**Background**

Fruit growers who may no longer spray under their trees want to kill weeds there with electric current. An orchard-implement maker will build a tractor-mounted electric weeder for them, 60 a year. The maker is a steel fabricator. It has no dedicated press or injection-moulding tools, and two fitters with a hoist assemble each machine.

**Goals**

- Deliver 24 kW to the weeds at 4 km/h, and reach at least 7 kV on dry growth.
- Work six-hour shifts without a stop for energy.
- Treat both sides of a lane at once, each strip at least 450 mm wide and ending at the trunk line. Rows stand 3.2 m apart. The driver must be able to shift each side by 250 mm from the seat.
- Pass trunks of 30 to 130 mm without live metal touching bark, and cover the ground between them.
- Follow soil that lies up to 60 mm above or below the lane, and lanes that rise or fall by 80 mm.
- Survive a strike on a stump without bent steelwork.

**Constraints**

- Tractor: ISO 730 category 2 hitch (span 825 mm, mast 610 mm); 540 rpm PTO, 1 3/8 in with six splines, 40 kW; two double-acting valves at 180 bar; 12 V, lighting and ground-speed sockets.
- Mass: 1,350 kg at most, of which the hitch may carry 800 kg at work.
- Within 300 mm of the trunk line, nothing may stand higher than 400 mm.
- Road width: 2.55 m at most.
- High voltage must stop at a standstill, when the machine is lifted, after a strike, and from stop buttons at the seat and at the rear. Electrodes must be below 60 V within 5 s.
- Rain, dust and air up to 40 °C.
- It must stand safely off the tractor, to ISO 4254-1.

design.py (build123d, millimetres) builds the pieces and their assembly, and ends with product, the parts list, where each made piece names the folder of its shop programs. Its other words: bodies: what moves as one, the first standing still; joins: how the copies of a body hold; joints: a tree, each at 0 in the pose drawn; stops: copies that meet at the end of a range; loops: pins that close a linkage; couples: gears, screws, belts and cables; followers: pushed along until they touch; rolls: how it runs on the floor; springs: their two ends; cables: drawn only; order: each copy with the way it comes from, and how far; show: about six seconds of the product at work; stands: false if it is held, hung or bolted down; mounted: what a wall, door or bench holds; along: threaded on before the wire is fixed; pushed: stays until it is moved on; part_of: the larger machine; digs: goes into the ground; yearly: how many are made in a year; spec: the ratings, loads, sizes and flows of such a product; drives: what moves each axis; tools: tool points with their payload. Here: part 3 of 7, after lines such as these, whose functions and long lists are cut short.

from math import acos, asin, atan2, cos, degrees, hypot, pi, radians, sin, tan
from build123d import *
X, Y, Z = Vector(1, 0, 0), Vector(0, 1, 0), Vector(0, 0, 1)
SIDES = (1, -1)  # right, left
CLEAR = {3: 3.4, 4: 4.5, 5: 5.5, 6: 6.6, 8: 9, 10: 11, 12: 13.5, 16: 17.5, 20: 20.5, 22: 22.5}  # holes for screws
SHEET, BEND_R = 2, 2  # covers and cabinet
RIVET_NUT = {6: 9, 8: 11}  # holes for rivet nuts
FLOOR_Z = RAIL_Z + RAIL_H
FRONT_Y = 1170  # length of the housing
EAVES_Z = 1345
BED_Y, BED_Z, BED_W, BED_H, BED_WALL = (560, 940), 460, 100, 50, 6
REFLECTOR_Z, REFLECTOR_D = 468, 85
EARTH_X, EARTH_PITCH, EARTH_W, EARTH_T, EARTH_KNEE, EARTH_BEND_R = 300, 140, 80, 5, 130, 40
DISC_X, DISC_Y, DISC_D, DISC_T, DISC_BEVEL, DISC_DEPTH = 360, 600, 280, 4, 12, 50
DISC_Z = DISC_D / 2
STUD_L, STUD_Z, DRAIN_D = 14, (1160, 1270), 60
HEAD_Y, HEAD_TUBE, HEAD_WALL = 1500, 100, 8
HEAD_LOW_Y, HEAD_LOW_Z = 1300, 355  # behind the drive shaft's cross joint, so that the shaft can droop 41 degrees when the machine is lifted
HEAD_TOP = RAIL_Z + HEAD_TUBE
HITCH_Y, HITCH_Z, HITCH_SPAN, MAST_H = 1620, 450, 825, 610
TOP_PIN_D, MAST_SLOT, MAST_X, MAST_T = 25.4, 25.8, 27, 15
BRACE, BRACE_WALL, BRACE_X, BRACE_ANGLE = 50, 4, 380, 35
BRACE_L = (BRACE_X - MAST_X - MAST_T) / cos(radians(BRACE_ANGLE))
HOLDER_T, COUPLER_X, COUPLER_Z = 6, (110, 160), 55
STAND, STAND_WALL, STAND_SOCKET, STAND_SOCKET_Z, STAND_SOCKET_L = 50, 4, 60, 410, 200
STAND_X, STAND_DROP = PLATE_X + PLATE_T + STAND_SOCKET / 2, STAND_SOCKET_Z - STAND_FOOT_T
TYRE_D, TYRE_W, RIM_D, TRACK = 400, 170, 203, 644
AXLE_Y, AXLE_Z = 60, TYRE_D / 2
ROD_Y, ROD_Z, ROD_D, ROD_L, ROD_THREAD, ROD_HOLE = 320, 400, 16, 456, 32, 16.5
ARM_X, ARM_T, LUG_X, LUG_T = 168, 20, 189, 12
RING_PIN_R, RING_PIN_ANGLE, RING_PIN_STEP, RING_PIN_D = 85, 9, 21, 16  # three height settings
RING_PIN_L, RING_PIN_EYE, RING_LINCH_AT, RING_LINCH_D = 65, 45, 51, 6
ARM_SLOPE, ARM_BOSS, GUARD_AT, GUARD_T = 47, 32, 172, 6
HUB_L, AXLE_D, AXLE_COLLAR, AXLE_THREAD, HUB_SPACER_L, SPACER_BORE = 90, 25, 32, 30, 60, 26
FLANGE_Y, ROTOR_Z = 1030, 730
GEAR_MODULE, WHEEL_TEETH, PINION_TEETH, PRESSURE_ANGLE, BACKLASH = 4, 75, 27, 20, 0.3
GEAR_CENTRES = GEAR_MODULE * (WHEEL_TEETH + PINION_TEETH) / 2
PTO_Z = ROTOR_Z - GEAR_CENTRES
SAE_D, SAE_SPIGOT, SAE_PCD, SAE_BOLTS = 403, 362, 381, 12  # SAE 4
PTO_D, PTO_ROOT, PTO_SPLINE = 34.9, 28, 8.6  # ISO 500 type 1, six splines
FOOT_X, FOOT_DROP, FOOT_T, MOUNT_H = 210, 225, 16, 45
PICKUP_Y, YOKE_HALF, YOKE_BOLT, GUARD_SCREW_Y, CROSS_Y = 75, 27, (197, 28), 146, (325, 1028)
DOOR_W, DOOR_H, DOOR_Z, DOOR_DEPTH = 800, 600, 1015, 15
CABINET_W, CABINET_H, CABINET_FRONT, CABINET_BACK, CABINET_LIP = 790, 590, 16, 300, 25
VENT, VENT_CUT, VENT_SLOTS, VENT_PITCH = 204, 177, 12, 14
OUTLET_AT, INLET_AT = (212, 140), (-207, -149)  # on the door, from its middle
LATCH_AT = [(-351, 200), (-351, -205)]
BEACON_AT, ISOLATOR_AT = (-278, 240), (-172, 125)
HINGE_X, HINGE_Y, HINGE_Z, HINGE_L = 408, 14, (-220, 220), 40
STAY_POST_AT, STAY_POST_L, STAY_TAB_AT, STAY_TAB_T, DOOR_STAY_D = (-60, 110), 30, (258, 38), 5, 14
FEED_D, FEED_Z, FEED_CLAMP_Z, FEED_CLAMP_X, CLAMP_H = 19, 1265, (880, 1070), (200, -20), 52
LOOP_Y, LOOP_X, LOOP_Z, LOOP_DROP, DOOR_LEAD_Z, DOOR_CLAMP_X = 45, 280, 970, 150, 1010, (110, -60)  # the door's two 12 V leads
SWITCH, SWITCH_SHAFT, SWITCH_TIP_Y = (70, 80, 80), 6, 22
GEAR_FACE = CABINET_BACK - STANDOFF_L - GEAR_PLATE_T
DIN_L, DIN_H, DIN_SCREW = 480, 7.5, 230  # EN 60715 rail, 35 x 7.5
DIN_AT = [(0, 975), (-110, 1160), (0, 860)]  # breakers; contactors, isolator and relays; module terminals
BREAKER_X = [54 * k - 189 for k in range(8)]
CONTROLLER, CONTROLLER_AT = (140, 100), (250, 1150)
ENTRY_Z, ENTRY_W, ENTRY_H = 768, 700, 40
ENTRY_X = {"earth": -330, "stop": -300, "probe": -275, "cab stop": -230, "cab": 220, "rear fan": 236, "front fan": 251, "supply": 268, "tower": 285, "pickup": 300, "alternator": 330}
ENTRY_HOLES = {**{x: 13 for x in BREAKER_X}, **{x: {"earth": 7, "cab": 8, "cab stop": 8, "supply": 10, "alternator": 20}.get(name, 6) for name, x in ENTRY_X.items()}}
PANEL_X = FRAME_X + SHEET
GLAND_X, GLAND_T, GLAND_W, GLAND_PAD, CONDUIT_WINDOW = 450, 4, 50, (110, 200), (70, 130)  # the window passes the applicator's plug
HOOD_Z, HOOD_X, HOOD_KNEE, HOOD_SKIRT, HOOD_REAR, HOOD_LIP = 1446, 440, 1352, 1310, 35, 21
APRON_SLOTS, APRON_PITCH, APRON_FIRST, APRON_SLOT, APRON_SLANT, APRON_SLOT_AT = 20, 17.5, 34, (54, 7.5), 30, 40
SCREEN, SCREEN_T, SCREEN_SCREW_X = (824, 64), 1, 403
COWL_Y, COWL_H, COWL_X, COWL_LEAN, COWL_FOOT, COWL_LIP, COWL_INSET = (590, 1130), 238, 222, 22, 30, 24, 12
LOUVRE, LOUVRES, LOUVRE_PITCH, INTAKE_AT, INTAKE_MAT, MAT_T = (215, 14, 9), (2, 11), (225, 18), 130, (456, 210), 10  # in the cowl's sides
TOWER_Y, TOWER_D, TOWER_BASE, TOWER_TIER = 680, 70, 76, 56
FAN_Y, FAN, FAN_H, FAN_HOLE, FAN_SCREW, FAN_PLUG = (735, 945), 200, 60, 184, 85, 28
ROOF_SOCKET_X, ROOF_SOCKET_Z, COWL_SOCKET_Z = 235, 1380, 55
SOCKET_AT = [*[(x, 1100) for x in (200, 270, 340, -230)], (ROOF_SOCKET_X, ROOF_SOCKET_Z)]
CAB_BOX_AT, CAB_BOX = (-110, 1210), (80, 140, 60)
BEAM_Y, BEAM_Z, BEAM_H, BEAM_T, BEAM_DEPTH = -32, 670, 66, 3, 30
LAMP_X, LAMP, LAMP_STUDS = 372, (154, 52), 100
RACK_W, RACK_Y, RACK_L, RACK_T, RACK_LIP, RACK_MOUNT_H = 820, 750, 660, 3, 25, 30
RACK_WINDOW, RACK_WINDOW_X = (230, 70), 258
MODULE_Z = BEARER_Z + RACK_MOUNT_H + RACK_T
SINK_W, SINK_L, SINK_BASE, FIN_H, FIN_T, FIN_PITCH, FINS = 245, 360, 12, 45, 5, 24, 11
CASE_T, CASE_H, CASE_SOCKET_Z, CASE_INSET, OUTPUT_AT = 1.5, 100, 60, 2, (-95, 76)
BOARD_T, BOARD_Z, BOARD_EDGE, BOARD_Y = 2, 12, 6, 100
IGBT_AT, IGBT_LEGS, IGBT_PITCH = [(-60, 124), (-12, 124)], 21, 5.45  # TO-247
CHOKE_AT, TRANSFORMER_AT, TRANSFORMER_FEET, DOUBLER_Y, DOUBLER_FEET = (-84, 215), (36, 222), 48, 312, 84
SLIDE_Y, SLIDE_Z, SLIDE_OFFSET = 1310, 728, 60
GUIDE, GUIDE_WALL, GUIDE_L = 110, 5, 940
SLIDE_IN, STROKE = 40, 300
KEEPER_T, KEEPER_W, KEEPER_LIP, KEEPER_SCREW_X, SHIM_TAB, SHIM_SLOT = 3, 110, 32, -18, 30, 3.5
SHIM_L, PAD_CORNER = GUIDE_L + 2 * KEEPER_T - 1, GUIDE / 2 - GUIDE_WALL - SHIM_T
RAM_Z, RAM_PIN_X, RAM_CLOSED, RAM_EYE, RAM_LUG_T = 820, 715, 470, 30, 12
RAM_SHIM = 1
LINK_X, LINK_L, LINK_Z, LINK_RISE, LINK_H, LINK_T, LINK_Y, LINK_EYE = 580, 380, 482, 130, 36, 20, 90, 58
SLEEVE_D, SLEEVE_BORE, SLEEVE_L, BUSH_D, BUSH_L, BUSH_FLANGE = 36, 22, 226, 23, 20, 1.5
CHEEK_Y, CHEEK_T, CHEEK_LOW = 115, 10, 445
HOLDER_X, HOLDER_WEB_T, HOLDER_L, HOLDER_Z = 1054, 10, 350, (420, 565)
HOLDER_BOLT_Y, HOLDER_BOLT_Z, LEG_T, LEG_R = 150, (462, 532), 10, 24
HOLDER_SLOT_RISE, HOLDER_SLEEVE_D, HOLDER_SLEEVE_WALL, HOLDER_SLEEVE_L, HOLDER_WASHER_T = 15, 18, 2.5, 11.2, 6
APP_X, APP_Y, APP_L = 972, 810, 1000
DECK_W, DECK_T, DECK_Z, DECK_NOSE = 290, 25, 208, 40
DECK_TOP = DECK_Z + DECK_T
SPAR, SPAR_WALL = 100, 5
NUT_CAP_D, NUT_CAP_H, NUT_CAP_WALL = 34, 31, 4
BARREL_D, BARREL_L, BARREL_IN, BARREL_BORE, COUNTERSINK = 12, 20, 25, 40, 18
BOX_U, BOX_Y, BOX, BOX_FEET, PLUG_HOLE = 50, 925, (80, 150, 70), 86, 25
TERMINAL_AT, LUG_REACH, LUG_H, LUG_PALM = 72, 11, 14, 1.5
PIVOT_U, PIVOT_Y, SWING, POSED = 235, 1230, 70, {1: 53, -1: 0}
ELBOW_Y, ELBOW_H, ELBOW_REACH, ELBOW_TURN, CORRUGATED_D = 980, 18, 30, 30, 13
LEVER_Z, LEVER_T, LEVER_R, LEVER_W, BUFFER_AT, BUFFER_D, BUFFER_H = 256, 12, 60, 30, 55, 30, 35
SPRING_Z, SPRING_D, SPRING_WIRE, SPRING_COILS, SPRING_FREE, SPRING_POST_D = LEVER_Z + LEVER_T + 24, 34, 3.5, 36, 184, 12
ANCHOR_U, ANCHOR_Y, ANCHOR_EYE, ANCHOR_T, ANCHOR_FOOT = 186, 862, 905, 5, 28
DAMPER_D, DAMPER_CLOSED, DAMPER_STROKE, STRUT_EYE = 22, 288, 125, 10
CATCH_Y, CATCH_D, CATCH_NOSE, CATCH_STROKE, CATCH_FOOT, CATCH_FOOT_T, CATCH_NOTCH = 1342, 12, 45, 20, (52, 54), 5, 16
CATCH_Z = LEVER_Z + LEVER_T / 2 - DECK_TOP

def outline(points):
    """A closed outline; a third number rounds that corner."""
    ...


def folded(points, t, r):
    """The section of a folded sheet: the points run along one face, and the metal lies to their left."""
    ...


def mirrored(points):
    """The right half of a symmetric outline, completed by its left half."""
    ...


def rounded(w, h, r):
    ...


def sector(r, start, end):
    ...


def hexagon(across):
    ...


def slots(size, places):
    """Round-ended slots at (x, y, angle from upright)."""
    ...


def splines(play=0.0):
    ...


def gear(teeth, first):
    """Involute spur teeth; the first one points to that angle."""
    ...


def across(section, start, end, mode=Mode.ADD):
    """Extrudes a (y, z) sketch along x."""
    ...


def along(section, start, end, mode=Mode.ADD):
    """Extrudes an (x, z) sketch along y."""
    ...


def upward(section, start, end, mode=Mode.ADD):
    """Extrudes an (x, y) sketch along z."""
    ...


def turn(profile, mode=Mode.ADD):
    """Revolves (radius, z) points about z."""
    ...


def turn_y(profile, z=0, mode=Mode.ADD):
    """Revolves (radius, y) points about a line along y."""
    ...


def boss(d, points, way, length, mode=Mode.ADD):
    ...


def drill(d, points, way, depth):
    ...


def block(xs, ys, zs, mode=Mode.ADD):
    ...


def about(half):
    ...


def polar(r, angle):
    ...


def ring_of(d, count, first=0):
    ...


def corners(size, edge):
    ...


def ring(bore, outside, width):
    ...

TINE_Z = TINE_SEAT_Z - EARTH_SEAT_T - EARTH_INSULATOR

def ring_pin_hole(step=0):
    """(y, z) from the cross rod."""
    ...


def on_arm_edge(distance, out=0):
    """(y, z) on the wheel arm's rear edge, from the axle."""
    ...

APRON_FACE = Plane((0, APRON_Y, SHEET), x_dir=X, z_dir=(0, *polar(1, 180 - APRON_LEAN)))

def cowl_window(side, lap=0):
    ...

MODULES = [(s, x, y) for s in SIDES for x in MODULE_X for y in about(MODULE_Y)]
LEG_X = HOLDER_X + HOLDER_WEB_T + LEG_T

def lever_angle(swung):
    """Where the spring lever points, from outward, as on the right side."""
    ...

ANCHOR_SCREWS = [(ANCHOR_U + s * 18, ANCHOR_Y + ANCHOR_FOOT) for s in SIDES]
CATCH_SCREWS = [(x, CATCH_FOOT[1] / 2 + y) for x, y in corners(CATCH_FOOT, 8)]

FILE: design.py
def make_anchor_bracket():
    high = SPRING_Z - DECK_TOP
    with BuildPart() as part:
        across(folded([(0, high + 16), (0, 0), (ANCHOR_FOOT + 14, 0)], ANCHOR_T, ANCHOR_T), *about(32))
        drill(CLEAR[8], [(0, 0, high)], Y, ANCHOR_T)
        drill(CLEAR[8], [(u - ANCHOR_U, ANCHOR_FOOT, 0) for u, y in ANCHOR_SCREWS], Z, ANCHOR_T)
    return part.part


def spring_ends(side):
    """From the anchor's eye to the groove behind the lever's post, as (u, y)."""
    eye = Vector(ANCHOR_U, ANCHOR_EYE)
    post = Vector(PIVOT_U, PIVOT_Y) + Vector(*polar(LEVER_R, lever_angle(POSED[side])))
    return eye, post + (post - eye).normalized() * SPRING_POST_D / 2


def spring_length(side):
    eye, post = spring_ends(side)
    return (post - eye).length


def tension_spring(side):
    with BuildPart() as part:
        add(ring(SPRING_D - 2 * SPRING_WIRE, SPRING_D, spring_length(side)))
        drill(SPRING_POST_D + 1, [(0, -SPRING_D / 2, spring_length(side) - SPRING_POST_D / 2)], Y, SPRING_D)
    return part.part


def make_right_spring():
    return tension_spring(1)


def make_left_spring():
    return tension_spring(-1)


# ---------------------------------------------------------------- standard parts

HEX = {5: (8, 3.5, 4.7), 6: (10, 4, 5.2), 8: (13, 5.3, 6.8), 10: (16, 6.4, 8.4), 12: (18, 7.5, 10.8), 16: (24, 10, 14.8), 20: (30, 12.5, 18), 24: (36, 15, 21.5)}  # flats, head, nut
BUTTON = {5: (9.5, 2.75, 3), 6: (10.5, 3.3, 4), 8: (14, 4.4, 5), 10: (17.5, 5.5, 6)}  # head, its height, key
NECK, NECK_L = 22, 14  # the M22 x 1.5 neck of panel fittings


def hex_head(flats, high):
    r, edge = flats / 2, 0.06 * flats
    upward(hexagon(flats), 0, high)
    turn([(0, 0), (r, 0), (1.16 * r, edge), (1.16 * r, high - edge), (r, high), (0, high)], Mode.INTERSECT)


def shank(d, length):
    turn([(0, 0), (0, -length), (d / 2 - 0.5, -length), (d / 2, 0.5 - length), (d / 2, 0)])


def hex_bolt(d, length):
    with BuildPart() as part:
        hex_head(*HEX[d][:2])
        shank(d, length)
    return part.part


def button_screw(d, length):
    head, high, key = BUTTON[d]
    with BuildPart() as part:
        turn([(0, 0), (head / 2, 0), (head / 2, 0.2 * high), (0.38 * head, 0.7 * high), (0.22 * head, high), (0, high)])
        upward(hexagon(key), 0.4 * high, high, Mode.SUBTRACT)
        shank(d, length)
    return part.part


def flange_screw(d, length):
    with BuildPart() as part:
        add(button_screw(d, length))
        boss(2.25 * d, [(0, 0, 0)], Z, 0.15 * d)
    return part.part


def cap_screw(d, length):
    head, key = {3: (5.5, 2.5), 4: (7, 3), 5: (8.5, 4), 6: (10, 5)}[d]
    with BuildPart() as part:
        boss(head, [(0, 0, 0)], Z, d)
        upward(hexagon(key), d / 2, d, Mode.SUBTRACT)
        shank(d, length)
    return part.part


def countersunk_screw(d, length):
    with BuildPart() as part:
        turn([(0, 0), (1.12 * d, 0), (d / 2, -0.62 * d), (0, -0.62 * d)])
        shank(d, length)
        upward(hexagon(BUTTON[d][2]), -0.4 * d, 0, Mode.SUBTRACT)
    return part.part


def shoulder_screw(length):
    """Shoulder 8, thread M6; z = 0 is the shoulder's end."""
    with BuildPart() as part:
        turn([(0, 0), (4, 0), (4, length), (6.5, length), (6.5, length + 5.5), (0, length + 5.5)])
        upward(hexagon(4), length + 2, length + 5.5, Mode.SUBTRACT)
        shank(6, 9.5)
    return part.part


def washer_screw(d, length):
    with BuildPart() as part:
        with Locations((0, 0, 1.5)):
            add(hex_bolt(d, length))
        boss(3 * d, [(0, 0, 0)], Z, 1.5)
    return part.part


def nut(d, flats=None, high=None):
    with BuildPart() as part:
        hex_head(flats or HEX[d][0], high or HEX[d][2])
        Hole(d / 2)
    return part.part


def lock_nut(d):
    flats, _, high = HEX[d]
    with BuildPart() as part:
        hex_head(flats, high)
        turn([(0, high), (0.47 * flats, high), (0.4 * flats, high + 0.3 * d), (0, high + 0.3 * d)])
        Hole(d / 2)
    return part.part


def make_barrel_nut():
    with BuildPart() as part:
        boss(BARREL_D - 0.05, [(-BARREL_L / 2, 0, 0)], X, BARREL_L)
        Hole(4)
    return part.part


def make_cowl_nut():
    with BuildPart() as part:
        boss(RIVET_NUT[8], [(0, 0, 0)], Z, 24)
        drill(8, [(0, 0, 0)], Z, 18)
    return part.part


def spacer(d, flats, length, stud):
    with BuildPart() as part:
        upward(hexagon(flats), 0, length)
        shank(d, stud)
        drill(d, [(0, 0, length)], -Z, 2.5 * d)
    return part.part


def linch_pin(d, host):
    """Its head lies on a pin of that diameter; z = 0 is that pin's axis."""
    with BuildPart() as part:
        boss(d, [(0, 0, -host / 2 - d)], Z, host + d)
        boss(1.4 * d, [(0, 0, host / 2)], Z, d + 2)
        with Locations(Pos(0, 0, host / 2 + d / 2 + 2) * Rot(0, 25, 0) * Pos(0.7 * host, 0, 0)):
            Torus(0.7 * host, 0.15 * d)
    return part.part


def ring_pin(length, linch_at=0):
    with BuildPart() as part:
        turn([(0, 0), (14, 0), (14, 4), (7, 8), (7, RING_PIN_EYE - 18), (0, RING_PIN_EYE - 18)])
        with Locations((0, 0, RING_PIN_EYE)):
            Torus(19, 5, rotation=(90, 0, 0))
        shank(RING_PIN_D, length)
        if linch_at:
            drill(RING_LINCH_D + 0.5, [(-RING_PIN_D, 0, -linch_at)], X, 2 * RING_PIN_D)
    return part.part


def make_bush():
    with BuildPart() as part:
        turn([(10.05, -BUSH_L), (BUSH_D / 2 - 0.5, -BUSH_L), (BUSH_D / 2 + 0.03, 1 - BUSH_L), (BUSH_D / 2 + 0.03, 0), (15, 0), (15, BUSH_FLANGE), (10.05, BUSH_FLANGE)])
    return part.part


def rubber_mount(d, high, thread, stud, tapped=0):
    with BuildPart() as part:
        turn([(0, 0), (d / 2, 0), (d / 2, 3), (0.45 * d, high / 2), (d / 2, high - 3), (d / 2, high), (0, high)] if tapped else [(0, 0), (d / 2, 0), (d / 2, high, 3), (0, high)])
        shank(thread, stud)
        if tapped:
            drill(thread, [(0, 0, high)], -Z, tapped)
    return part.part


def insulator(high, thread=8, core=12):
    """Its sheds give over 200 mm of creepage."""
    sheds = [p for z in range(10, high - 12, 7) for p in ((core, z), (core + 13, z + 2), (core + 13, z + 3.5), (core, z + 5))]
    with BuildPart() as part:
        turn([(0, 0), (core + 5, 0), (core + 5, 8), *sheds, (core + 5, high - 8), (core + 5, high), (0, high)])
        drill(thread, [(0, 0, 0)], Z, 18)
        drill(thread, [(0, 0, high)], -Z, 18)
    return part.part


def make_cable_lug():
    with BuildPart() as part:
        upward(Pos(LUG_REACH / 2, 0) * slots((LUG_REACH + 12, 12), [(0, 0, 90)]), 0, LUG_PALM)
        boss(7, [(LUG_REACH, 0, 0)], Z, LUG_H)
        drill(6.4, [(0, 0, 0)], Z, LUG_PALM)
    return part.part


def make_earth_stud():
    with BuildPart() as part:
        turn([(0, 0), (7, 0), (7, 4), (3, 4), (3, STUD_L), (0, STUD_L)])
        upward(hexagon(10), 4, 9)
    return part.part


def make_buffer():
    """A steel pin of 18 in a polyurethane sleeve."""
    with BuildPart() as part:
        upward(hexagon(24), 0, 6)
        turn([(0, 6), (BUFFER_D / 2, 6), (BUFFER_D / 2, BUFFER_H, 2), (0, BUFFER_H)])
        shank(12, DECK_T + 20)
    return part.part


def strut_eye(bore):
    boss(16, [(0, 0, 0.1 - STRUT_EYE / 2)], Z, STRUT_EYE - 0.2)
    drill(bore, [(0, 0, -STRUT_EYE)], Z, 2 * STRUT_EYE)


STRUT_FLOOR, STRUT_PISTON = 25, 15


def strut_tube(d, stroke):
    """The outer half of a damper or stay; x runs from its eye toward the other."""
    with BuildPart() as part:
        boss(8, [(0, 0, 0)], X, STRUT_FLOOR)
        boss(d, [(STRUT_FLOOR - 8, 0, 0)], X, stroke + STRUT_PISTON + 20)
        strut_eye(8.1)
        drill(d - 3, [(STRUT_FLOOR, 0, 0)], X, stroke + STRUT_PISTON)
        drill(8.1, [(STRUT_FLOOR, 0, 0)], X, 2 * stroke)
    return part.part


def strut_rod(d, closed, bore):
    with BuildPart() as part:
        boss(d - 3.1, [(STRUT_FLOOR - closed, 0, 0)], X, STRUT_PISTON)
        boss(8, [(0, 0, 0)], -X, closed - STRUT_FLOOR)
        strut_eye(bore)
    return part.part


def make_nut_cap():
    """Bonded over a spar bolt's nut, so that no earthed metal lies bare beside the combs."""
    r, bore = NUT_CAP_D / 2, NUT_CAP_D / 2 - NUT_CAP_WALL
    with BuildPart() as part:
        turn([(bore, 0), (r + 7, 0), (r + 7, 3), (r, 3), (r, NUT_CAP_H, 6), (0, NUT_CAP_H), (0, NUT_CAP_H - NUT_CAP_WALL), (bore, NUT_CAP_H - NUT_CAP_WALL, 2)])
    return part.part


def make_catch_housing():
    length = CATCH_FOOT[1]
    with BuildPart() as part:
        upward(Pos(0, length / 2) * rounded(*CATCH_FOOT, 5), 0, CATCH_FOOT_T)
        along(outline(mirrored([(11, CATCH_FOOT_T), (11, CATCH_Z + 11, 9)])), 0, length)
        drill(CATCH_D + 0.2, [(0, 0, CATCH_Z)], Y, length)
        drill(17, [(0, 12, CATCH_Z)], Y, CATCH_STROKE + 6)
        drill(CLEAR[6], [(x, y, 0) for x, y in CATCH_SCREWS], Z, CATCH_FOOT_T)
    return part.part


def make_catch_bolt():
    """Drawn held open. Shot behind the spring lever's tip, it keeps the section swung in for the road: the machine is then 2444 mm wide."""
    knob = CATCH_FOOT[1] + CATCH_STROKE + 2
    with BuildPart() as part:
        turn_y([(0, -CATCH_NOSE), (CATCH_D / 2 - 1, -CATCH_NOSE), (CATCH_D / 2, 1 - CATCH_NOSE), (CATCH_D / 2, knob), (8, knob), (8, knob + 12), (15, knob + 15), (15, knob + 25, 5), (0, knob + 25)], CATCH_Z)
        boss(16.6, [(0, 12 + CATCH_STROKE, CATCH_Z)], Y, 6)
    return part.part


def lead_elbow(neck):
    """Screws into the laminate, and grips both the conduit and the lead in it; the conduit leaves along x."""
    with BuildPart() as part:
        upward(hexagon(21), 0, 5)
        boss(18, [(0, 0, 0)], Z, ELBOW_H)
        boss(CORRUGATED_D + 7, [(-10, 0, ELBOW_H)], X, ELBOW_REACH + 10)
        shank(16, neck)
    return part.part


def make_bond_lug():
    with BuildPart() as part:
        upward(Pos(LUG_REACH / 2, 0) * slots((LUG_REACH + 12, 12), [(0, 0, 90)]), 0, LUG_PALM)
        boss(6, [(LUG_REACH, 0, 3.5)], X, LUG_H)
        drill(6.4, [(0, 0, 0)], Z, LUG_PALM)
    return part.part


def make_spring_anchor():
    with BuildPart() as part:
        across(outline([(-18, -7), (6, -7, 6), (6, 7, 6), (-18, 7)]), *about(1.5))
        boss(8, [(0, -14, 0)], -Y, 58)
        drill(7, [(-2, -1.3, 0)], X, 4)
    return part.part


def make_tube_plug():
    inside = SPAR - 2 * SPAR_WALL
    with BuildPart() as part:
        upward(rounded(SPAR, SPAR, 2 * SPAR_WALL), 0, 3)
        upward(rounded(inside, inside, SPAR_WALL), -16, 0)
        upward(rounded(inside - 6, inside - 6, 2), -16, 0, Mode.SUBTRACT)
    return part.part


def make_cover_cap():
    with BuildPart() as part:
        turn([(10.5, 0), (10.5, -9), (11.3, -9), (12.5, -3), (11.9, -3), (11.9, 0), (22, 0), (22, 7, 3), (0, 7), (0, 0)])
    return part.part


def grommet(hole, bore, length):
    r = hole / 2
    with BuildPart() as part:
        turn([(bore / 2, -2), (r + 3, -2), (r + 3, 0), (r + 0.3, 0), (r + 0.3, length - 1), (r - 0.5, length), (bore / 2, length)])
    return part.part


def make_edge_guard():
    w, h = RACK_WINDOW
    with BuildPart() as part:
        upward(rounded(w + 8, h + 8, 14), 0, 2)
        upward(rounded(w + 0.6, h + 0.6, 10.3), -RACK_T - 2, 0)
        upward(rounded(w - 4, h - 4, 8), -RACK_T - 2, 2, Mode.SUBTRACT)
    return part.part


def make_guard_plug():
    with BuildPart() as part:
        turn([(0, -16), (15, -16), (16.3, -14), (16.3, 0), (19, 0), (19, 2), (0, 2)])
    return part.part


# ---------------------------------------------------------------- wheels

def make_rim():
    seat, hub = RIM_D / 2, HUB_L / 2
    half = [(22, hub - 15), (25.99, hub - 15), (25.99, hub), (31, hub), (31, 2), (seat - 15, 2), (seat - 15, 28), (seat - 3, 42), (seat - 3, 71), (seat + 14, 71), (seat + 14, 68), (seat, 68), (seat, 40), (seat - 12, 26)]
    with BuildPart() as part:
        turn(half + [(r, -z) for r, z in half[::-1]])
        valve, way = Vector(seat - 10, 0, -31), -Vector(0.3, 0, 1).normalized()
        boss(8, [valve + way * 3], way, 45)
        boss(10, [valve + way * 38], way, 12)  # the valve's cap
    return part.part


def make_tyre():
    seat, r, w = RIM_D / 2, TYRE_D / 2, TYRE_W / 2
    outside = [(seat, 55), (seat, 68), (seat + 15, 68), (seat + 30, w, 25), (r - 6, w, 32), (r, 25)]
    inside = [(seat + 18, 57), (seat + 33, w - 8, 20), (r - 18, w - 8, 24)]
    half = [*inside[::-1], *outside]
    with BuildPart() as part:
        turn(half + [(p[0], -p[1], *p[2:]) for p in half[::-1]])
        for z in (-50, -30, -10, 10, 30, 50):  # ribbed tread
            turn([(r - 8, z - 1.5), (r + 1, z - 2.5), (r + 1, z + 2.5), (r - 8, z + 1.5)], mode=Mode.SUBTRACT)
    return part.part


# ---------------------------------------------------------------- generator set; y = 0 is the SAE flange

SAE_HOLES = ring_of(SAE_PCD, SAE_BOLTS, 15)
FEET = [(s * FOOT_X, y - FLANGE_Y) for s in SIDES for y in BED_Y]


def make_alternator_frame():
    with BuildPart() as part:
        turn_y([(0, -585), (165, -585), (175, -575), (175, -16), (SAE_D / 2, -16), (SAE_D / 2, 0), (SAE_SPIGOT / 2, 0), (SAE_SPIGOT / 2, -6), (30, -6), (30, -14),
                (45, -14), (45, -34), (56, -34), (56, -18), (167, -18), (167, -572), (56, -572), (56, -550), (45, -550), (45, -570), (0, -570)])
        for y in BED_Y:
            y -= FLANGE_Y
            block(about(FOOT_X + 38), (y - 38, y + 38), (-FOOT_DROP, FOOT_T - FOOT_DROP))
            for s in SIDES:
                block((s * 84, s * 100), (y - 38, y + 38), (FOOT_T - FOOT_DROP, -146))
        block((168, 290), (-420, -200), (-34, 34))  # terminal box with the voltage regulator
        block((205, 290), (-420, -200), (-70, 75))
        with Locations(*[Rot(0, a, 0) * Pos(0, y, 171) for a in range(120, 241, 20) for y in (-75, -525)]):
            Box(14, 60, 12, mode=Mode.SUBTRACT)  # cooling slots, underneath
        drill(CLEAR[10], [(x, 0, z) for x, z in SAE_HOLES], -Y, 16)
        drill(CLEAR[16], [(x, y, -FOOT_DROP) for x, y in FEET], Z, FOOT_T)
    return part.part


def make_alternator_stator():
    with BuildPart() as part:
        turn_y([(112, -410), (167, -410), (167, -190), (112, -190)])
    return part.part


def make_alternator_winding():
    with BuildPart() as part:
        turn_y([(118, 0), (152, 0), (152, 55, 14), (118, 55, 14)])
    return part.part


def make_alternator_rotor():
    with BuildPart() as part:
        with Locations(*[Rot(0, 90 * k, 0) * Pos(0, -300, 0) for k in range(2)]):
            Box(230, 220, 84)  # four poles
        turn_y([(111, -420), (140, -420), (140, -180), (111, -180)], mode=Mode.SUBTRACT)
        turn_y([(0, -568), (25, -568), (25, -550), (29, -550), (29, -530), (70, -530), (70, -490), (29, -490), (29, -112), (155, -112), (155, -108), (29, -108),
                (29, -34), (25, -34), (25, -12), (19, -12), (19, 98), (17, 100), (0, 100)])
        with Locations(*[Rot(0, 45 * k, 0) * Pos(110, -83, 0) for k in range(8)]):
            Box(88, 52, 3)  # fan blades
        block(about(5), (15, 90), (14, 22))  # key 10 x 8
    return part.part


def gearcase_outline(inset):
    small, large = 88 - inset, 172 - inset
    lean = degrees(atan2(large - small, (GEAR_CENTRES ** 2 - (large - small) ** 2) ** 0.5))
    (a, b), (c, d) = polar(small, lean), polar(large, lean)
    with BuildSketch() as sketch:
        Polygon(*mirrored([(c, d - GEAR_CENTRES), (a, b)]), align=None)
        Circle(small)
        with Locations((0, -GEAR_CENTRES)):
            Circle(large)
    return sketch.sketch


def make_gearbox_case():
    low = -GEAR_CENTRES
    with BuildPart() as part:
        turn_y([(0, -5), (SAE_SPIGOT / 2 - 0.05, -5), (SAE_SPIGOT / 2 - 0.05, 0), (SAE_D / 2, 0), (SAE_D / 2, 20), (0, 20)])
        along(gearcase_outline(0), 20, 130)
        boss(110, [(0, 130, low)], Y, 30)  # takes the shaft guard
        boss(16, [(0, PICKUP_Y, 80)], Z, 28)  # breather
        boss(22, [(0, PICKUP_Y, low - 166)], -Z, 14)  # drain plug
        boss(26, [(166, PICKUP_Y, low)], X, 10)
        along(gearcase_outline(10), 46, 104, Mode.SUBTRACT)
        drill(90, [(0, 26, z) for z in (0, low)], Y, 98)  # bearing seats
        drill(72, [(0, -5, 0)], Y, 31)
        drill(72, [(0, 124, low)], Y, 36)
        drill(10, [(x, 0, z) for x, z in SAE_HOLES], Y, 20)
        drill(12, [(176, PICKUP_Y, low)], -X, 16)
        for s in SIDES:
            drill(6, [(s * 55, GUARD_SCREW_Y, low)], -X * s, 12)
    return part.part


def make_input_wheel():
    """The PTO stub with its 75-tooth wheel."""
    with BuildPart() as part:
        along(gear(WHEEL_TEETH, 90), 52, 98)
        for y in (52, 84):
            turn_y([(45, y), (128, y), (128, y + 14), (45, y + 14)], mode=Mode.SUBTRACT)
        turn_y([(0, 27), (25, 27), (25, 46), (30, 46), (30, 104), (25, 104), (25, 165), (PTO_D / 2, 172), (0, 172)])
        along(splines(), 172, 248)
    return part.part

def make_pinion():
    """27 teeth, hollow for the alternator's shaft."""
    with BuildPart() as part:
        along(gear(PINION_TEETH, 90), 50, 100)
        turn_y([(0, 0), (25, 0), (25, 46), (30, 46), (30, 104), (25, 104), (25, 123), (0, 123)])
        drill(38, [(0, 0, 0)], Y, 102)
        block(about(5), (0, 95), (14, 22.3), Mode.SUBTRACT)
    return part.part


def inductive_sensor(reach):
    with BuildPart() as part:
        hex_head(17, 5)
        shank(12, reach)
        boss(12, [(0, 0, 5)], Z, 30)
    return part.part


def make_drive_shaft():
    """Clamping yoke, slip and overrun clutch, two cross joints and the sliding tube."""
    with BuildPart() as part:
        turn_y([(0, 180), (32, 180), (32, 215), (70, 215), (70, 275), (42, 275), (42, 305), (22, 305), (22, 345), (42, 345), (42, 385), (22.5, 410), (22.5, 950),
                (42, 975), (42, 1010), (22, 1010), (22, 1045), (42, 1045), (42, 1070), (32, 1075), (32, 1130), (0, 1130)])
        for y in CROSS_Y:
            boss(27, [(-44, y, 0)], X, 88)
            boss(27, [(0, y, -44)], Z, 88)
        block(about(YOKE_HALF), (182, 212), (12, 39))
        block(about(1.5), (180, 215), (0, 39), Mode.SUBTRACT)
        drill(CLEAR[10], [(0, *YOKE_BOLT)], X, YOKE_HALF)
        drill(10, [(0, *YOKE_BOLT)], -X, YOKE_HALF)
        along(splines(0.02), 180, 250, Mode.SUBTRACT)
        along(splines(0.05), 1060, 1130, Mode.SUBTRACT)
    return part.part


def make_guard_bowl():
    """Fixed to the gearbox; it overlaps the shaft's own guard by 50 mm."""
    mouth = CROSS_Y[0] + 50
    with BuildPart() as part:
        turn_y([(55, 135), (59, 135), (59, 162), (88, 175), (88, 280), (107, mouth), (104, mouth), (85, 280), (85, 177), (55, 164)])
        drill(CLEAR[6], [(-60, GUARD_SCREW_Y, 0)], X, 120)
        drill(32, [(0, *YOKE_BOLT)], X, 90)  # reaches the yoke's bolt
    return part.part


def make_shaft_guard():
    """Rides on the shaft on two bearing rings and tilts with it; a chain keeps it from turning."""
    with BuildPart() as part:
        turn_y([(63, CROSS_Y[0]), (66, CROSS_Y[0]), (66, 365), (38, 425), (38, 900), (78, 975), (78, 1085), (75, 1085), (75, 976), (35, 901), (27, 901), (27, 949.8), (22.6, 949.8),
                (22.6, 885), (35, 885), (35, 440), (22.6, 440), (22.6, 410.2), (27, 410.2), (27, 424), (35, 424), (63, 364)])
    return part.part


# ---------------------------------------------------------------- cylinders: 40 bore, 25 rod

def ram_eye():
    boss(44, [(0, -RAM_EYE / 2, 0)], Y, RAM_EYE)
    drill(20.1, [(0, -RAM_EYE, 0)], Y, 2 * RAM_EYE)


RAM_FLOOR, PISTON_L, RAM_PORT_X = 50, 30, (90, 125)


def make_ram_barrel():
    with BuildPart() as part:
        boss(50, [(34, 0, 0)], X, 380)
        block((12, 36), about(RAM_EYE / 2 - 2), about(15))
        block((70, 145), about(18), (21, 55))  # pilot-operated check valves and relief valves
        boss(19, [(x, 18, 42) for x in RAM_PORT_X], Y, 10)  # a flow regulator under each port, for 80 mm/s
        boss(10, [(145, 0, 32)], X, 250)
        boss(18, [(392, 0, 20)], Z, 20)
        ram_eye()
        drill(40, [(RAM_FLOOR, 0, 0)], X, STROKE + PISTON_L)
        drill(25.1, [(RAM_FLOOR, 0, 0)], X, 400)
    return part.part


def make_ram_rod():
    with BuildPart() as part:
        boss(39.9, [(RAM_FLOOR - RAM_CLOSED, 0, 0)], X, PISTON_L)
        boss(25, [(RAM_FLOOR - RAM_CLOSED, 0, 0)], X, RAM_CLOSED - RAM_FLOOR - 14)
        ram_eye()
    return part.part


# ---------------------------------------------------------------- panel fittings; z = 0 is the panel's face

def fitting(profile, neck=NECK_L):
    with BuildPart() as part:
        turn([(0, -neck), (NECK / 2, -neck), (NECK / 2, 0), *profile, (0, profile[-1][1])])
    return part.part


def make_socket():
    return fitting([(16, 0), (16, 5), (13, 5), (13, 14), (15, 14), (15, 30), (10, 38)])


def make_coupler():
    return fitting([(15, 0), (15, 22), (12, 24), (12, 34), (10.25, 34), (10.25, 55), (8, 58)], 24)


def make_door_lamp():
    return fitting([(31, 0), (31, 26, 12)])


def make_stop_button():
    return fitting([(30, 0), (30, 2), (14, 2), (14, 16), (20, 18), (20, 30, 6)])


def make_tower_base():
    return fitting([(27, 0), (TOWER_D / 2 + 1, 28), (TOWER_D / 2 + 1, TOWER_BASE)])


def make_tower_tier():
    r = TOWER_D / 2
    with BuildPart() as part:
        turn([(0, 0), (r, 0), (r, 6), (r - 1, 7), (r - 1, TOWER_TIER - 7), (r, TOWER_TIER - 6), (r, TOWER_TIER), (0, TOWER_TIER)])
    return part.part


def make_latch_housing():
    with BuildPart() as part:
        upward(rounded(36, 36, 4), 0, 7)
        boss(NECK, [(0, 0, 0)], -Z, 16)
        drill(10.1, [(0, 0, 7)], -Z, 23)
        drill(15, [(0, 0, 7)], -Z, 6)
        upward(sector(10, 0, 110), 1, 4, Mode.SUBTRACT)  # the quarter turn's stops
    return part.part


def make_latch_spindle():
    with BuildPart() as part:
        turn([(0, -18), (7, -18), (7, -16.1), (5, -16.1), (5, 1.1), (7.3, 1.1), (7.3, 3.8), (3, 3.8), (3, 7), (0, 7)])
        upward(sector(9.8, 0, 20), 1.1, 3.8)
        upward(rounded(11, 2.5, 0), 3.8, 7)  # double-bit key
        upward(rounded(8, 8, 0), -21.5, -18)
        drill(5, [(0, 0, -21.5)], Z, 12)
    return part.part


def make_latch_cam():
    with BuildPart() as part:
        upward(outline([(10, -10, 8), (10, 10, 8), (-14, 10), (-14, -10)]), -22, -18)
        across(outline(mirrored([(2, -18), (17, -26), (17, -27.5)])), -34, -13)  # its ramps draw the door in
        upward(rounded(8.1, 8.1, 0), -22, -18, Mode.SUBTRACT)
    return part.part


def make_isolator_plate():
    with BuildPart() as part:
        upward(rounded(66, 66, 6), 0, 10)
        boss(NECK, [(0, 0, 0)], -Z, NECK_L)
        drill(10.1, [(0, 0, 10)], -Z, 10 + NECK_L)
        upward(sector(16, 0, 110), 6, 10, Mode.SUBTRACT)
    return part.part


def make_isolator_knob():
    slot = SWITCH_SHAFT / 2 + 0.3
    with BuildPart() as part:
        turn([(0, -34), (10, -34), (10, -NECK_L - 0.1), (5, -NECK_L - 0.1), (5, 10.1), (30, 10.1), (29, 20), (25, 20), (24, 15), (0, 15)])
        along(outline(mirrored([(slot + 3, -34), (slot, -29), (slot, -18)])), *about(10), Mode.SUBTRACT)  # takes the shaft's blade as the door shuts
        upward(sector(15.8, 0, 20), 6.2, 10.1)
        upward(rounded(13, 52, 5), 15, 36)
    return part.part


SHAFT_DROP = DIN_AT[1][1] - DOOR_Z - ISOLATOR_AT[1]


def make_isolator_switch():
    """Sits on the rail, so that no 400 V cable goes to the door; z = 0 is the rail's face."""
    depth = SWITCH[2]
    with BuildPart() as part:
        add(din_device(*SWITCH))
        boss(28, [(0, -SHAFT_DROP, depth)], -Z, 30)
        drill(12.1, [(0, -SHAFT_DROP, depth)], -Z, 30)
        drill(18, [(0, -SHAFT_DROP, depth - 24)], -Z, 6)
    return part.part


def make_isolator_shaft():
    depth, tip = SWITCH[2], GEAR_FACE - DIN_H - SWITCH_TIP_Y
    with BuildPart() as part:
        turn([(0, depth - 29.9), (8.8, depth - 29.9), (8.8, depth - 24.1), (6, depth - 24.1), (6, depth + 10), (0, depth + 10)])
        upward(rounded(SWITCH_SHAFT, SWITCH_SHAFT, 0), depth + 10, tip)
        upward(rounded(SWITCH_SHAFT, 20, 0), tip - 16, tip)
    return part.part


def make_vent():
    body = VENT_CUT - 0.6
    with BuildPart() as part:
        upward(rounded(VENT, VENT, 4), 0, 8)
        chamfer(part.edges().group_by(Axis.Z)[-1], 2)
        upward(rounded(body, body, 2), -24, 0)
        for s in SIDES:  # catches
            along(outline([(s * (body / 2 - 1), -SHEET), (s * (VENT_CUT / 2 + 0.5), -SHEET), (s * (body / 2 - 1), -12)]), *about(15))
        upward(rounded(body - 4, body - 4, 1), -24, 0, Mode.SUBTRACT)
        with Locations(*[Pos(0, (k - (VENT_SLOTS - 1) / 2) * VENT_PITCH, 4) * Rot(-8, 0, 0) for k in range(VENT_SLOTS)]):
            Box(168, 5.5, 12, mode=Mode.SUBTRACT)
    return part.part


def make_filter_mat():
    with BuildPart() as part:
        upward(rounded(VENT_CUT - 4.6, VENT_CUT - 4.6, 1), -12, 0)
    return part.part


def fan(size, depth, screw=0):
    with BuildPart() as part:
        upward(rounded(size, size, 8), 0, depth)
        drill(0.92 * size, [(0, 0, 0)], Z, depth)
        boss(0.38 * size, [(0, 0, 0)], Z, depth)
        with PolarLocations(0, 2, 45, 180):
            Box(0.98 * size, 6, 3, align=(Align.CENTER, Align.CENTER, Align.MIN))
        with Locations(*[Rot(0, 0, 72 * k) * Pos(0.3 * size, 0, 0.55 * depth) * Rot(30, 0, 0) for k in range(5)]):
            Box(0.26 * size, 0.2 * size, 2)
        if screw:
            drill(CLEAR[5], [(x, y, 0) for x, y in corners((2 * screw,) * 2, 0)], Z, depth)
            across(Pos(0, depth / 2) * rounded(22, 14, 4), size / 2, size / 2 + FAN_PLUG)  # its keyed plug
    return part.part


def make_door_gasket():
    with BuildPart() as part:
        along(rounded(CABINET_W - 8, CABINET_H - 8, 8), 0, 20)
        along(rounded(CABINET_W - 42, CABINET_H - 42, 4), 0, 20, Mode.SUBTRACT)
    return part.part


def foam_frame(size, width, high):
    with BuildPart() as part:
        upward(rounded(*size, 2), 0, high)
        upward(rounded(size[0] - 2 * width, size[1] - 2 * width, 2), 0, high, Mode.SUBTRACT)
    return part.part


def make_side_filter():
    with BuildPart() as part:
        upward(rounded(*INTAKE_MAT, 6), -SHEET - MAT_T, -SHEET)
    return part.part


def make_end_filter():
    with BuildPart() as part:
        along(cowl_window(1, 6), *about(MAT_T / 2))
    return part.part


def make_apron_screen():
    with BuildPart() as part:
        upward(rounded(*SCREEN, 3), -SHEET - SCREEN_T, -SHEET)
        drill(CLEAR[6], [(s * SCREEN_SCREW_X, 0, -SHEET) for s in SIDES], -Z, SCREEN_T)
    return part.part


def make_cab_box():
    w, h, depth = CAB_BOX
    with BuildPart() as part:
        upward(rounded(w, h, 8), 0, depth)
        boss(28, [(0, h / 5, depth)], Z, 16)
        boss(40, [(0, h / 5, depth + 16)], Z, 14)  # stop
        boss(24, [(0, -h / 4, depth)], Z, 8)  # reset
    return part.part


def cable_clamp(bore, stud=0):
    """Two screws draw a lined saddle onto the cable, which runs along x. Its post has a stud, or is tapped for one."""
    ear = bore / 2 + 6
    with BuildPart() as part:
        upward(hexagon(10), 0 if stud else 1, CLAMP_H)
        boss(bore + 5, [(-7, 0, CLAMP_H)], X, 14)
        block(about(5), about(ear + 4), (CLAMP_H - 4, CLAMP_H + 3))
        boss(5.5, [(0, y, CLAMP_H + 3) for y in about(ear)], Z, 3)
        drill(bore, [(-7, 0, CLAMP_H)], X, 14)
        if stud:
            shank(6, stud)
        else:
            drill(6, [(0, 0, 0)], Z, 16)
    return part.part


def make_clamp_stud():
    with BuildPart() as part:
        turn([(0, 0), (4.5, 0), (4.5, 1), (3, 1), (3, 12), (0, 12)])
    return part.part


def make_hinge_pin():
    side = CABINET_W / 2 - HINGE_X
    with BuildPart() as part:
        upward(outline([(side, 9), (-4, 0), (3, 4), (side, 22)]), -HINGE_L, -0.5)
        boss(14, [(0, 0, -HINGE_L)], Z, HINGE_L)
        turn([(0, 0), (4, 0), (4, 19), (3, 20), (0, 20)])
    return part.part


def make_hinge_socket():
    with BuildPart() as part:
        block((DOOR_W / 2 - HINGE_X, -3), (-6, -1), (0, HINGE_L))
        boss(14, [(0, 0, 0)], Z, HINGE_L)
        drill(8.1, [(0, 0, 0)], Z, 22)
    return part.part


def make_tail_lamp():
    with BuildPart() as part:
        upward(rounded(*LAMP, 5), 0, 12)
        boss(5, [(s * LAMP_STUDS / 2, 0, 0) for s in SIDES], -Z, 12)
    return part.part


def make_tail_lens():
    x, y = LAMP[0] / 2 - 3, LAMP[1] / 2 - 2
    with BuildPart() as part:
        upward(outline(mirrored([(x, -y), (x - 24, 0), (x, y)])), 12, 15)
        with Locations((0, 0, 15)), GridLocations(14, 15, 7, 3):
            Cone(5, 2.5, 2, align=(Align.CENTER, Align.CENTER, Align.MIN))
    return part.part


def make_reflector():
    with BuildPart() as part:
        turn([(3.3, 0), (REFLECTOR_D / 2, 0), (REFLECTOR_D / 2, 5), (REFLECTOR_D / 2 - 4, 8), (3.3, 8)])
    return part.part


# ---------------------------------------------------------------- switchgear and module parts

def make_din_rail():
    with BuildPart() as part:
        across(outline(mirrored([(13.5, -DIN_H), (13.5, -1), (17.5, -1), (17.5, 0), (12.5, 0), (12.5, 1 - DIN_H)])), *about(DIN_L / 2))
        drill(CLEAR[5], [(s * DIN_SCREW, 0, -DIN_H) for s in SIDES], Z, 1)
    return part.part


def din_device(width, high, depth, lever=False):
    """z = 0 is the rail's face."""
    with BuildPart() as part:
        across(outline(mirrored([(17.5, 0), (17.5, -1), (16.5, -1), (16.5, -4), (high / 2, -4), (high / 2, depth - 22), (22.5, depth - 22), (22.5, depth)])), *about(width / 2))
        if lever:
            block(about(width / 2 - 5), (2, 10), (depth, depth + 9))
    return part.part


BUSBAR_PIN, BREAKER_POLES = (4, 12, 7), (-18, 0, 18)  # a pin's diameter, length and height over the rail


def make_breaker():
    d, length, high = BUSBAR_PIN
    with BuildPart() as part:
        add(din_device(53.8, 85, 68, lever=True))
        drill(d, [(x, 42.5, high) for x in BREAKER_POLES], -Y, length + 2)
    return part.part


def make_busbar():
    d, length, high = BUSBAR_PIN
    with BuildPart() as part:
        block(about(BREAKER_X[-1] + 26), (0, 14), (1, 13))
        boss(d, [(x + pole, 0, high) for x in BREAKER_X for pole in BREAKER_POLES], -Y, length)
    return part.part


def make_cable_entry():
    with BuildPart() as part:
        along(rounded(ENTRY_W + 16, ENTRY_H + 16, 8), 0, 5)
        along(rounded(ENTRY_W + 0.8, ENTRY_H + 0.8, 4.4), -8, 0)
        for d in set(ENTRY_HOLES.values()):
            drill(d, [(x, -8, 0) for x in ENTRY_HOLES if ENTRY_HOLES[x] == d], Y, 13)
    return part.part


def make_igbt():
    with BuildPart() as part:
        block(about(8), (-15, 6), (0, 5))
        for x in (-IGBT_PITCH, 0, IGBT_PITCH):
            across(outline([(-15, 2.2), (-15, 2.8), (0.3 - IGBT_LEGS, 2.8), (0.3 - IGBT_LEGS, BOARD_Z + 3), (-0.3 - IGBT_LEGS, BOARD_Z + 3), (-0.3 - IGBT_LEGS, 2.2)]), x - 0.65, x + 0.65)
        drill(3.6, [(0, 0, 0)], Z, 5)
    return part.part


def make_rectifier():
    with BuildPart() as part:
        upward(rounded(28.5, 28.5, 2), 0, 10)
        with Locations(*[(x, y, 10) for x, y in ((-9, 10), (0, 10), (9, 10), (-9, -10), (9, -10))]):
            Box(6.3, 0.8, 13, align=(Align.CENTER, Align.CENTER, Align.MIN))  # blade terminals
        drill(5.2, [(0, 0, 0)], Z, 10)
    return part.part


def make_choke():
    with BuildPart() as part:
        turn([(2.75, 0), (35, 0, 10), (35, 40, 10), (14, 40, 4), (14, 34), (2.75, 34)])
    return part.part


def make_transformer_core():
    with BuildPart() as part:
        block(about(20), about(52), (4, 88))
        block(about(TRANSFORMER_FEET + 8), about(20), (0, 4))
        for s in SIDES:
            block(about(20), (s * 14, s * 38), (18, 74), Mode.SUBTRACT)
        drill(CLEAR[5], [(s * TRANSFORMER_FEET, 0, 0) for s in SIDES], Z, 4)
    return part.part


def make_transformer_coil():
    with BuildPart() as part:
        upward(rounded(78, 70, 16), 18, 74)
        for z in (28, 40, 52, 64):  # five winding slots
            upward(rounded(80, 72, 17), z - 1, z + 1)
        upward(rounded(40, 28, 0), 18, 74, Mode.SUBTRACT)
    return part.part


def make_doubler():
    with BuildPart() as part:
        upward(rounded(146, 54, 5), 0, 56)
        upward(rounded(2 * DOUBLER_FEET + 18, 24, 5), 0, 4)
        drill(CLEAR[5], [(s * DOUBLER_FEET, 0, 0) for s in SIDES], Z, 4)
    return part.part


def make_terminal_box():
    with BuildPart() as part:
        upward(rounded(120, 90, 6), -GLAND_T - 50, -GLAND_T)
        upward(rounded(112, 82, 3), -GLAND_T - 47, -GLAND_T - 12, Mode.SUBTRACT)
        drill(40, [(0, 0, -GLAND_T)], -Z, 12)
    return part.part


def make_conduit_elbow():
    with BuildPart() as part:
        upward(hexagon(46), 0, 8)
        boss(40, [(0, 0, -13)], Z, 47)
        with Locations((0, 0, 34)):
            Sphere(20)
        boss(39, [(0, 0, 34)], -Y, 55)
    return part.part


def make_plug_base():
    with BuildPart() as part:
        upward(rounded(BOX[0], BOX[1], 5), 0, BOX[2])
        upward(rounded(30, 2 * BOX_FEET + 18, 6), 0, 6)
        upward(rounded(BOX[0] - 8, BOX[1] - 8, 2), 0, BOX[2] - 5, Mode.SUBTRACT)
        upward(rounded(52, 104, 5), BOX[2], BOX[2] + 22)
        drill(CLEAR[6], [(0, s * BOX_FEET, 0) for s in SIDES], Z, 6)
    return part.part


PLUG_TOP = 190


def make_plug_hood():
    with BuildPart() as part:
        upward(rounded(48, 98, 5), BOX[2] + 22, PLUG_TOP - 18)
        upward(rounded(56, 60, 3), BOX[2] + 30, BOX[2] + 42)  # locking lever
        upward(hexagon(41), PLUG_TOP - 18, PLUG_TOP - 10)
        boss(38, [(0, 0, PLUG_TOP - 10)], Z, 10)
    return part.part


def make_spring_post():
    with BuildPart() as part:
        turn([(0, -LEVER_T), (4, -LEVER_T), (4, 0), (SPRING_POST_D / 2, 0), (SPRING_POST_D / 2, 21), (4, 22), (4, 26), (SPRING_POST_D / 2, 27), (SPRING_POST_D / 2, 42), (10, 42), (10, 45), (0, 45)])
    return part.part


# ---------------------------------------------------------------- where the copies stand (right side first)

def aim(point, way, x=None):
    """A place whose z axis points that way."""
    return Plane(point, x_dir=x, z_dir=way).location


def half_turn(side, y):
    """Takes what stands on the right to that side, by a half turn about the upright through (0, y)."""
    return Pos(0, y, 0) * Rot(0, 0, 90 - 90 * side) * Pos(0, -y, 0)


def pair(places, y):
    return [half_turn(s, y) * place for s in SIDES for place in places]


def plates(x, t, y, z):
    """Two like plates, their inner faces at +x and -x."""
    return [Pos(x, y, z), Pos(-x - t, y, z)]


def on_door(x, z, depth=0):
    return aim((x, depth, DOOR_Z + z), -Y, X)


def on_gear(x, z, out=0):
    return aim((x, GEAR_FACE - out, z), -Y, X)


def on_panel(side, y, z):
    return aim((side * PANEL_X, y, z), X * side, Y * side)


def on_module(places):
    return [module * place for module in MODULE_PLACES for place in places]


def spot(side, u, y, z):
    return Vector(side * (APP_X + u), y, z)


def flipped(side, t):
    """A flat piece serves the left side upside down."""
    return Pos() if side > 0 else Pos(0, 0, t) * Rot(0, 180, 0)


def on_wing(side, x, y, z):
    return Pos(spot(side, PIVOT_U, PIVOT_Y, 0)) * Rot(0, 0, -side * POSED[side]) * Pos(side * x, y, z)


def on_lever(side, z):
    return Pos(spot(side, PIVOT_U, PIVOT_Y, z)) * Rot(0, 0, 90 + side * (lever_angle(POSED[side]) - 90))


def on_spring(side):
    eye, post = (spot(side, p.X, p.Y, SPRING_Z) for p in spring_ends(side))
    return aim(eye, post - eye, (post - eye).cross(Z))


def strut_ends(eye, pin):
    """The places of a strut's tube and rod."""
    return [aim(p + Z * STRUT_EYE / 2, Z, pin - eye) for p in (eye, pin)]


def in_guides(*ways):
    """On the inside of those walls of both guides."""
    return pair([Pos(0, SLIDE_Y + SLIDE_OFFSET, SLIDE_Z) * aim(way * (GUIDE / 2 - GUIDE_WALL), way, X) for way in ways], SLIDE_Y)


def keeper_lips(keepers):
    return [p * aim((KEEPER_SCREW_X, 0, k * (GUIDE / 2 + KEEPER_T)), Z * k, X) for p in keepers for k in SIDES]


DOWN = Rot(180, 0, 0)
INSIDE = Pos(0, 0, -SHEET) * DOWN  # a nut behind a panel
MODULE_PLACES = [aim((s * x, RACK_Y + y, MODULE_Z), X * s, Y * s) for s, x, y in MODULES]
GENERATOR, PTO = Pos(0, FLANGE_Y, ROTOR_Z), Pos(0, FLANGE_Y, PTO_Z)
WHEELS = [aim((s * TRACK / 2, AXLE_Y, AXLE_Z), X * s, -Z) for s in SIDES]
RING_PINS = [aim((s * (LUG_X + LUG_T), ROD_Y + ring_pin_hole()[0], ROD_Z + ring_pin_hole()[1]), X * s, way) for s, way in zip(SIDES, (Z, -Y))]
GUARD_WAY = Vector(0, *polar(1, ARM_SLOPE + 90))
GUARD = aim((0, AXLE_Y + on_arm_edge(GUARD_AT)[0], AXLE_Z + on_arm_edge(GUARD_AT)[1]), GUARD_WAY, X)
HITCH_PINS = [aim((s * HITCH_SPAN / 2, HITCH_Y, HITCH_Z), X * s, Z) for s in SIDES]
TOP_PIN = aim((-MAST_X - MAST_T, HITCH_Y, HITCH_Z + MAST_H), X, Z)
BRACE_HEAD = Vector(MAST_X + MAST_T, HEAD_Y, HEAD_TOP + BRACE_L * sin(radians(BRACE_ANGLE)))
HOLDER_Y = HEAD_Y - 30
STANDS = pair([Pos(STAND_X, HEAD_Y, STAND_SOCKET_Z)], HEAD_Y)
TINE_LUGS = pair([Pos(EARTH_X, HEAD_LOW_Y, TINE_Z) * Rot(0, 0, 180)], HEAD_LOW_Y)
DISCS = [aim((s * DISC_X, DISC_Y, DISC_Z), X * s, Z) for s in SIDES]
COUPLERS = [aim((s * x, HOLDER_Y + HOLDER_T, HEAD_TOP + COUPLER_Z), Y) for s in SIDES for x in COUPLER_X]
LATCHES = [on_door(*place) for place in LATCH_AT]
VENTS = [on_door(*INLET_AT), on_door(*OUTLET_AT)]
CONTROLLER_POSTS = [on_gear(CONTROLLER_AT[0] + x, CONTROLLER_AT[1] + z) for x, z in corners(CONTROLLER, BOARD_EDGE)]
FEED_CLAMPS = [*[on_gear(ENTRY_X["alternator"], z) * Rot(0, 0, 90) for z in FEED_CLAMP_Z], *[on_gear(x, FEED_Z) for x in FEED_CLAMP_X]]
LEAD_CLAMPS = [aim((CABINET_W / 2 - SHEET, LOOP_Y, LOOP_Z), -X, Z), aim((LOOP_X, SHEET, LOOP_Z), Y, Z), *[aim((x, SHEET, DOOR_LEAD_Z), Y, X) for x in DOOR_CLAMP_X],
               aim((BEACON_AT[0], SHEET, DOOR_LEAD_Z + 100), Y, Z)]
COWL_MIDDLE = sum(COWL_Y) / 2
COWL_END = Pos(0, COWL_Y[0] + COWL_INSET, HOOD_Z)
COWL_FRONT = half_turn(-1, COWL_MIDDLE) * COWL_END
COWL_SOCKET = COWL_FRONT * aim((-ROOF_SOCKET_X, -SHEET, COWL_SOCKET_Z), -Y)
TOWER = Pos(0, TOWER_Y, HOOD_Z + COWL_H)
LAMPS = [aim((s * LAMP_X, BEAM_Y, BEAM_Z), -Y, X) for s in SIDES]
FRONT_SOCKETS = [aim((x, FRONT_Y + SHEET, z), Y) for x, z in SOCKET_AT]
MODULE_SOCKET = aim((0, CASE_INSET, CASE_SOCKET_Z), -Y)
OUTPUT_SOCKET = aim((OUTPUT_AT[0], CASE_INSET, OUTPUT_AT[1]), -Y)
SCREEN_PLACE = Pos(0, 0, EAVES_Z) * APRON_FACE.location * Pos(0, APRON_SLOT_AT, 0)
STAY_TUBE, STAY_ROD = strut_ends(*(Vector(*p, FLOOR_Z + SHEET + STAY_POST_L) for p in (STAY_POST_AT, STAY_TAB_AT)))
LID_TOP = MODULE_Z + SINK_L + RACK_T
ARM_Y = SLIDE_Y + SLIDE_OFFSET
LUG_Y = (RAM_EYE + RAM_LUG_T) / 2 + RAM_SHIM
PAD_CORNERS = pair([Pos(0, ARM_Y, SLIDE_Z) * Rot(angle, 0, 0) * Pos(0, PAD_CORNER, PAD_CORNER) for angle in (0, 180)], ARM_Y)
KEEPERS = pair(pair([Pos(GUIDE_L / 2, ARM_Y, SLIDE_Z)], ARM_Y), SLIDE_Y)  # mouth, tail
LINK_ZS = (LINK_Z + LINK_RISE, LINK_Z)  # upper, lower
LINK_PINS = [(x, z) for z in LINK_ZS for x in (LINK_X, LINK_X + LINK_L)]
CHEEKS = (SLIDE_Y - CHEEK_Y - CHEEK_T / 2, SLIDE_Y + CHEEK_Y + CHEEK_T / 2)
HOLDER_SLEEVES = [aim((s * (LEG_X - LEG_T), SLIDE_Y + end * HOLDER_BOLT_Y, z), X * s * end) for s in SIDES for end in SIDES for z in HOLDER_BOLT_Z]
HOLDER_GRIP = HOLDER_SLEEVE_L + HOLDER_WASHER_T
HOLDER_BOLTS = [aim((s * (LEG_X - LEG_T - inside), SLIDE_Y + end * HOLDER_BOLT_Y, z), -X * s) for s in SIDES for end, inside in zip(SIDES, (HOLDER_WEB_T, HOLDER_GRIP)) for z in HOLDER_BOLT_Z]
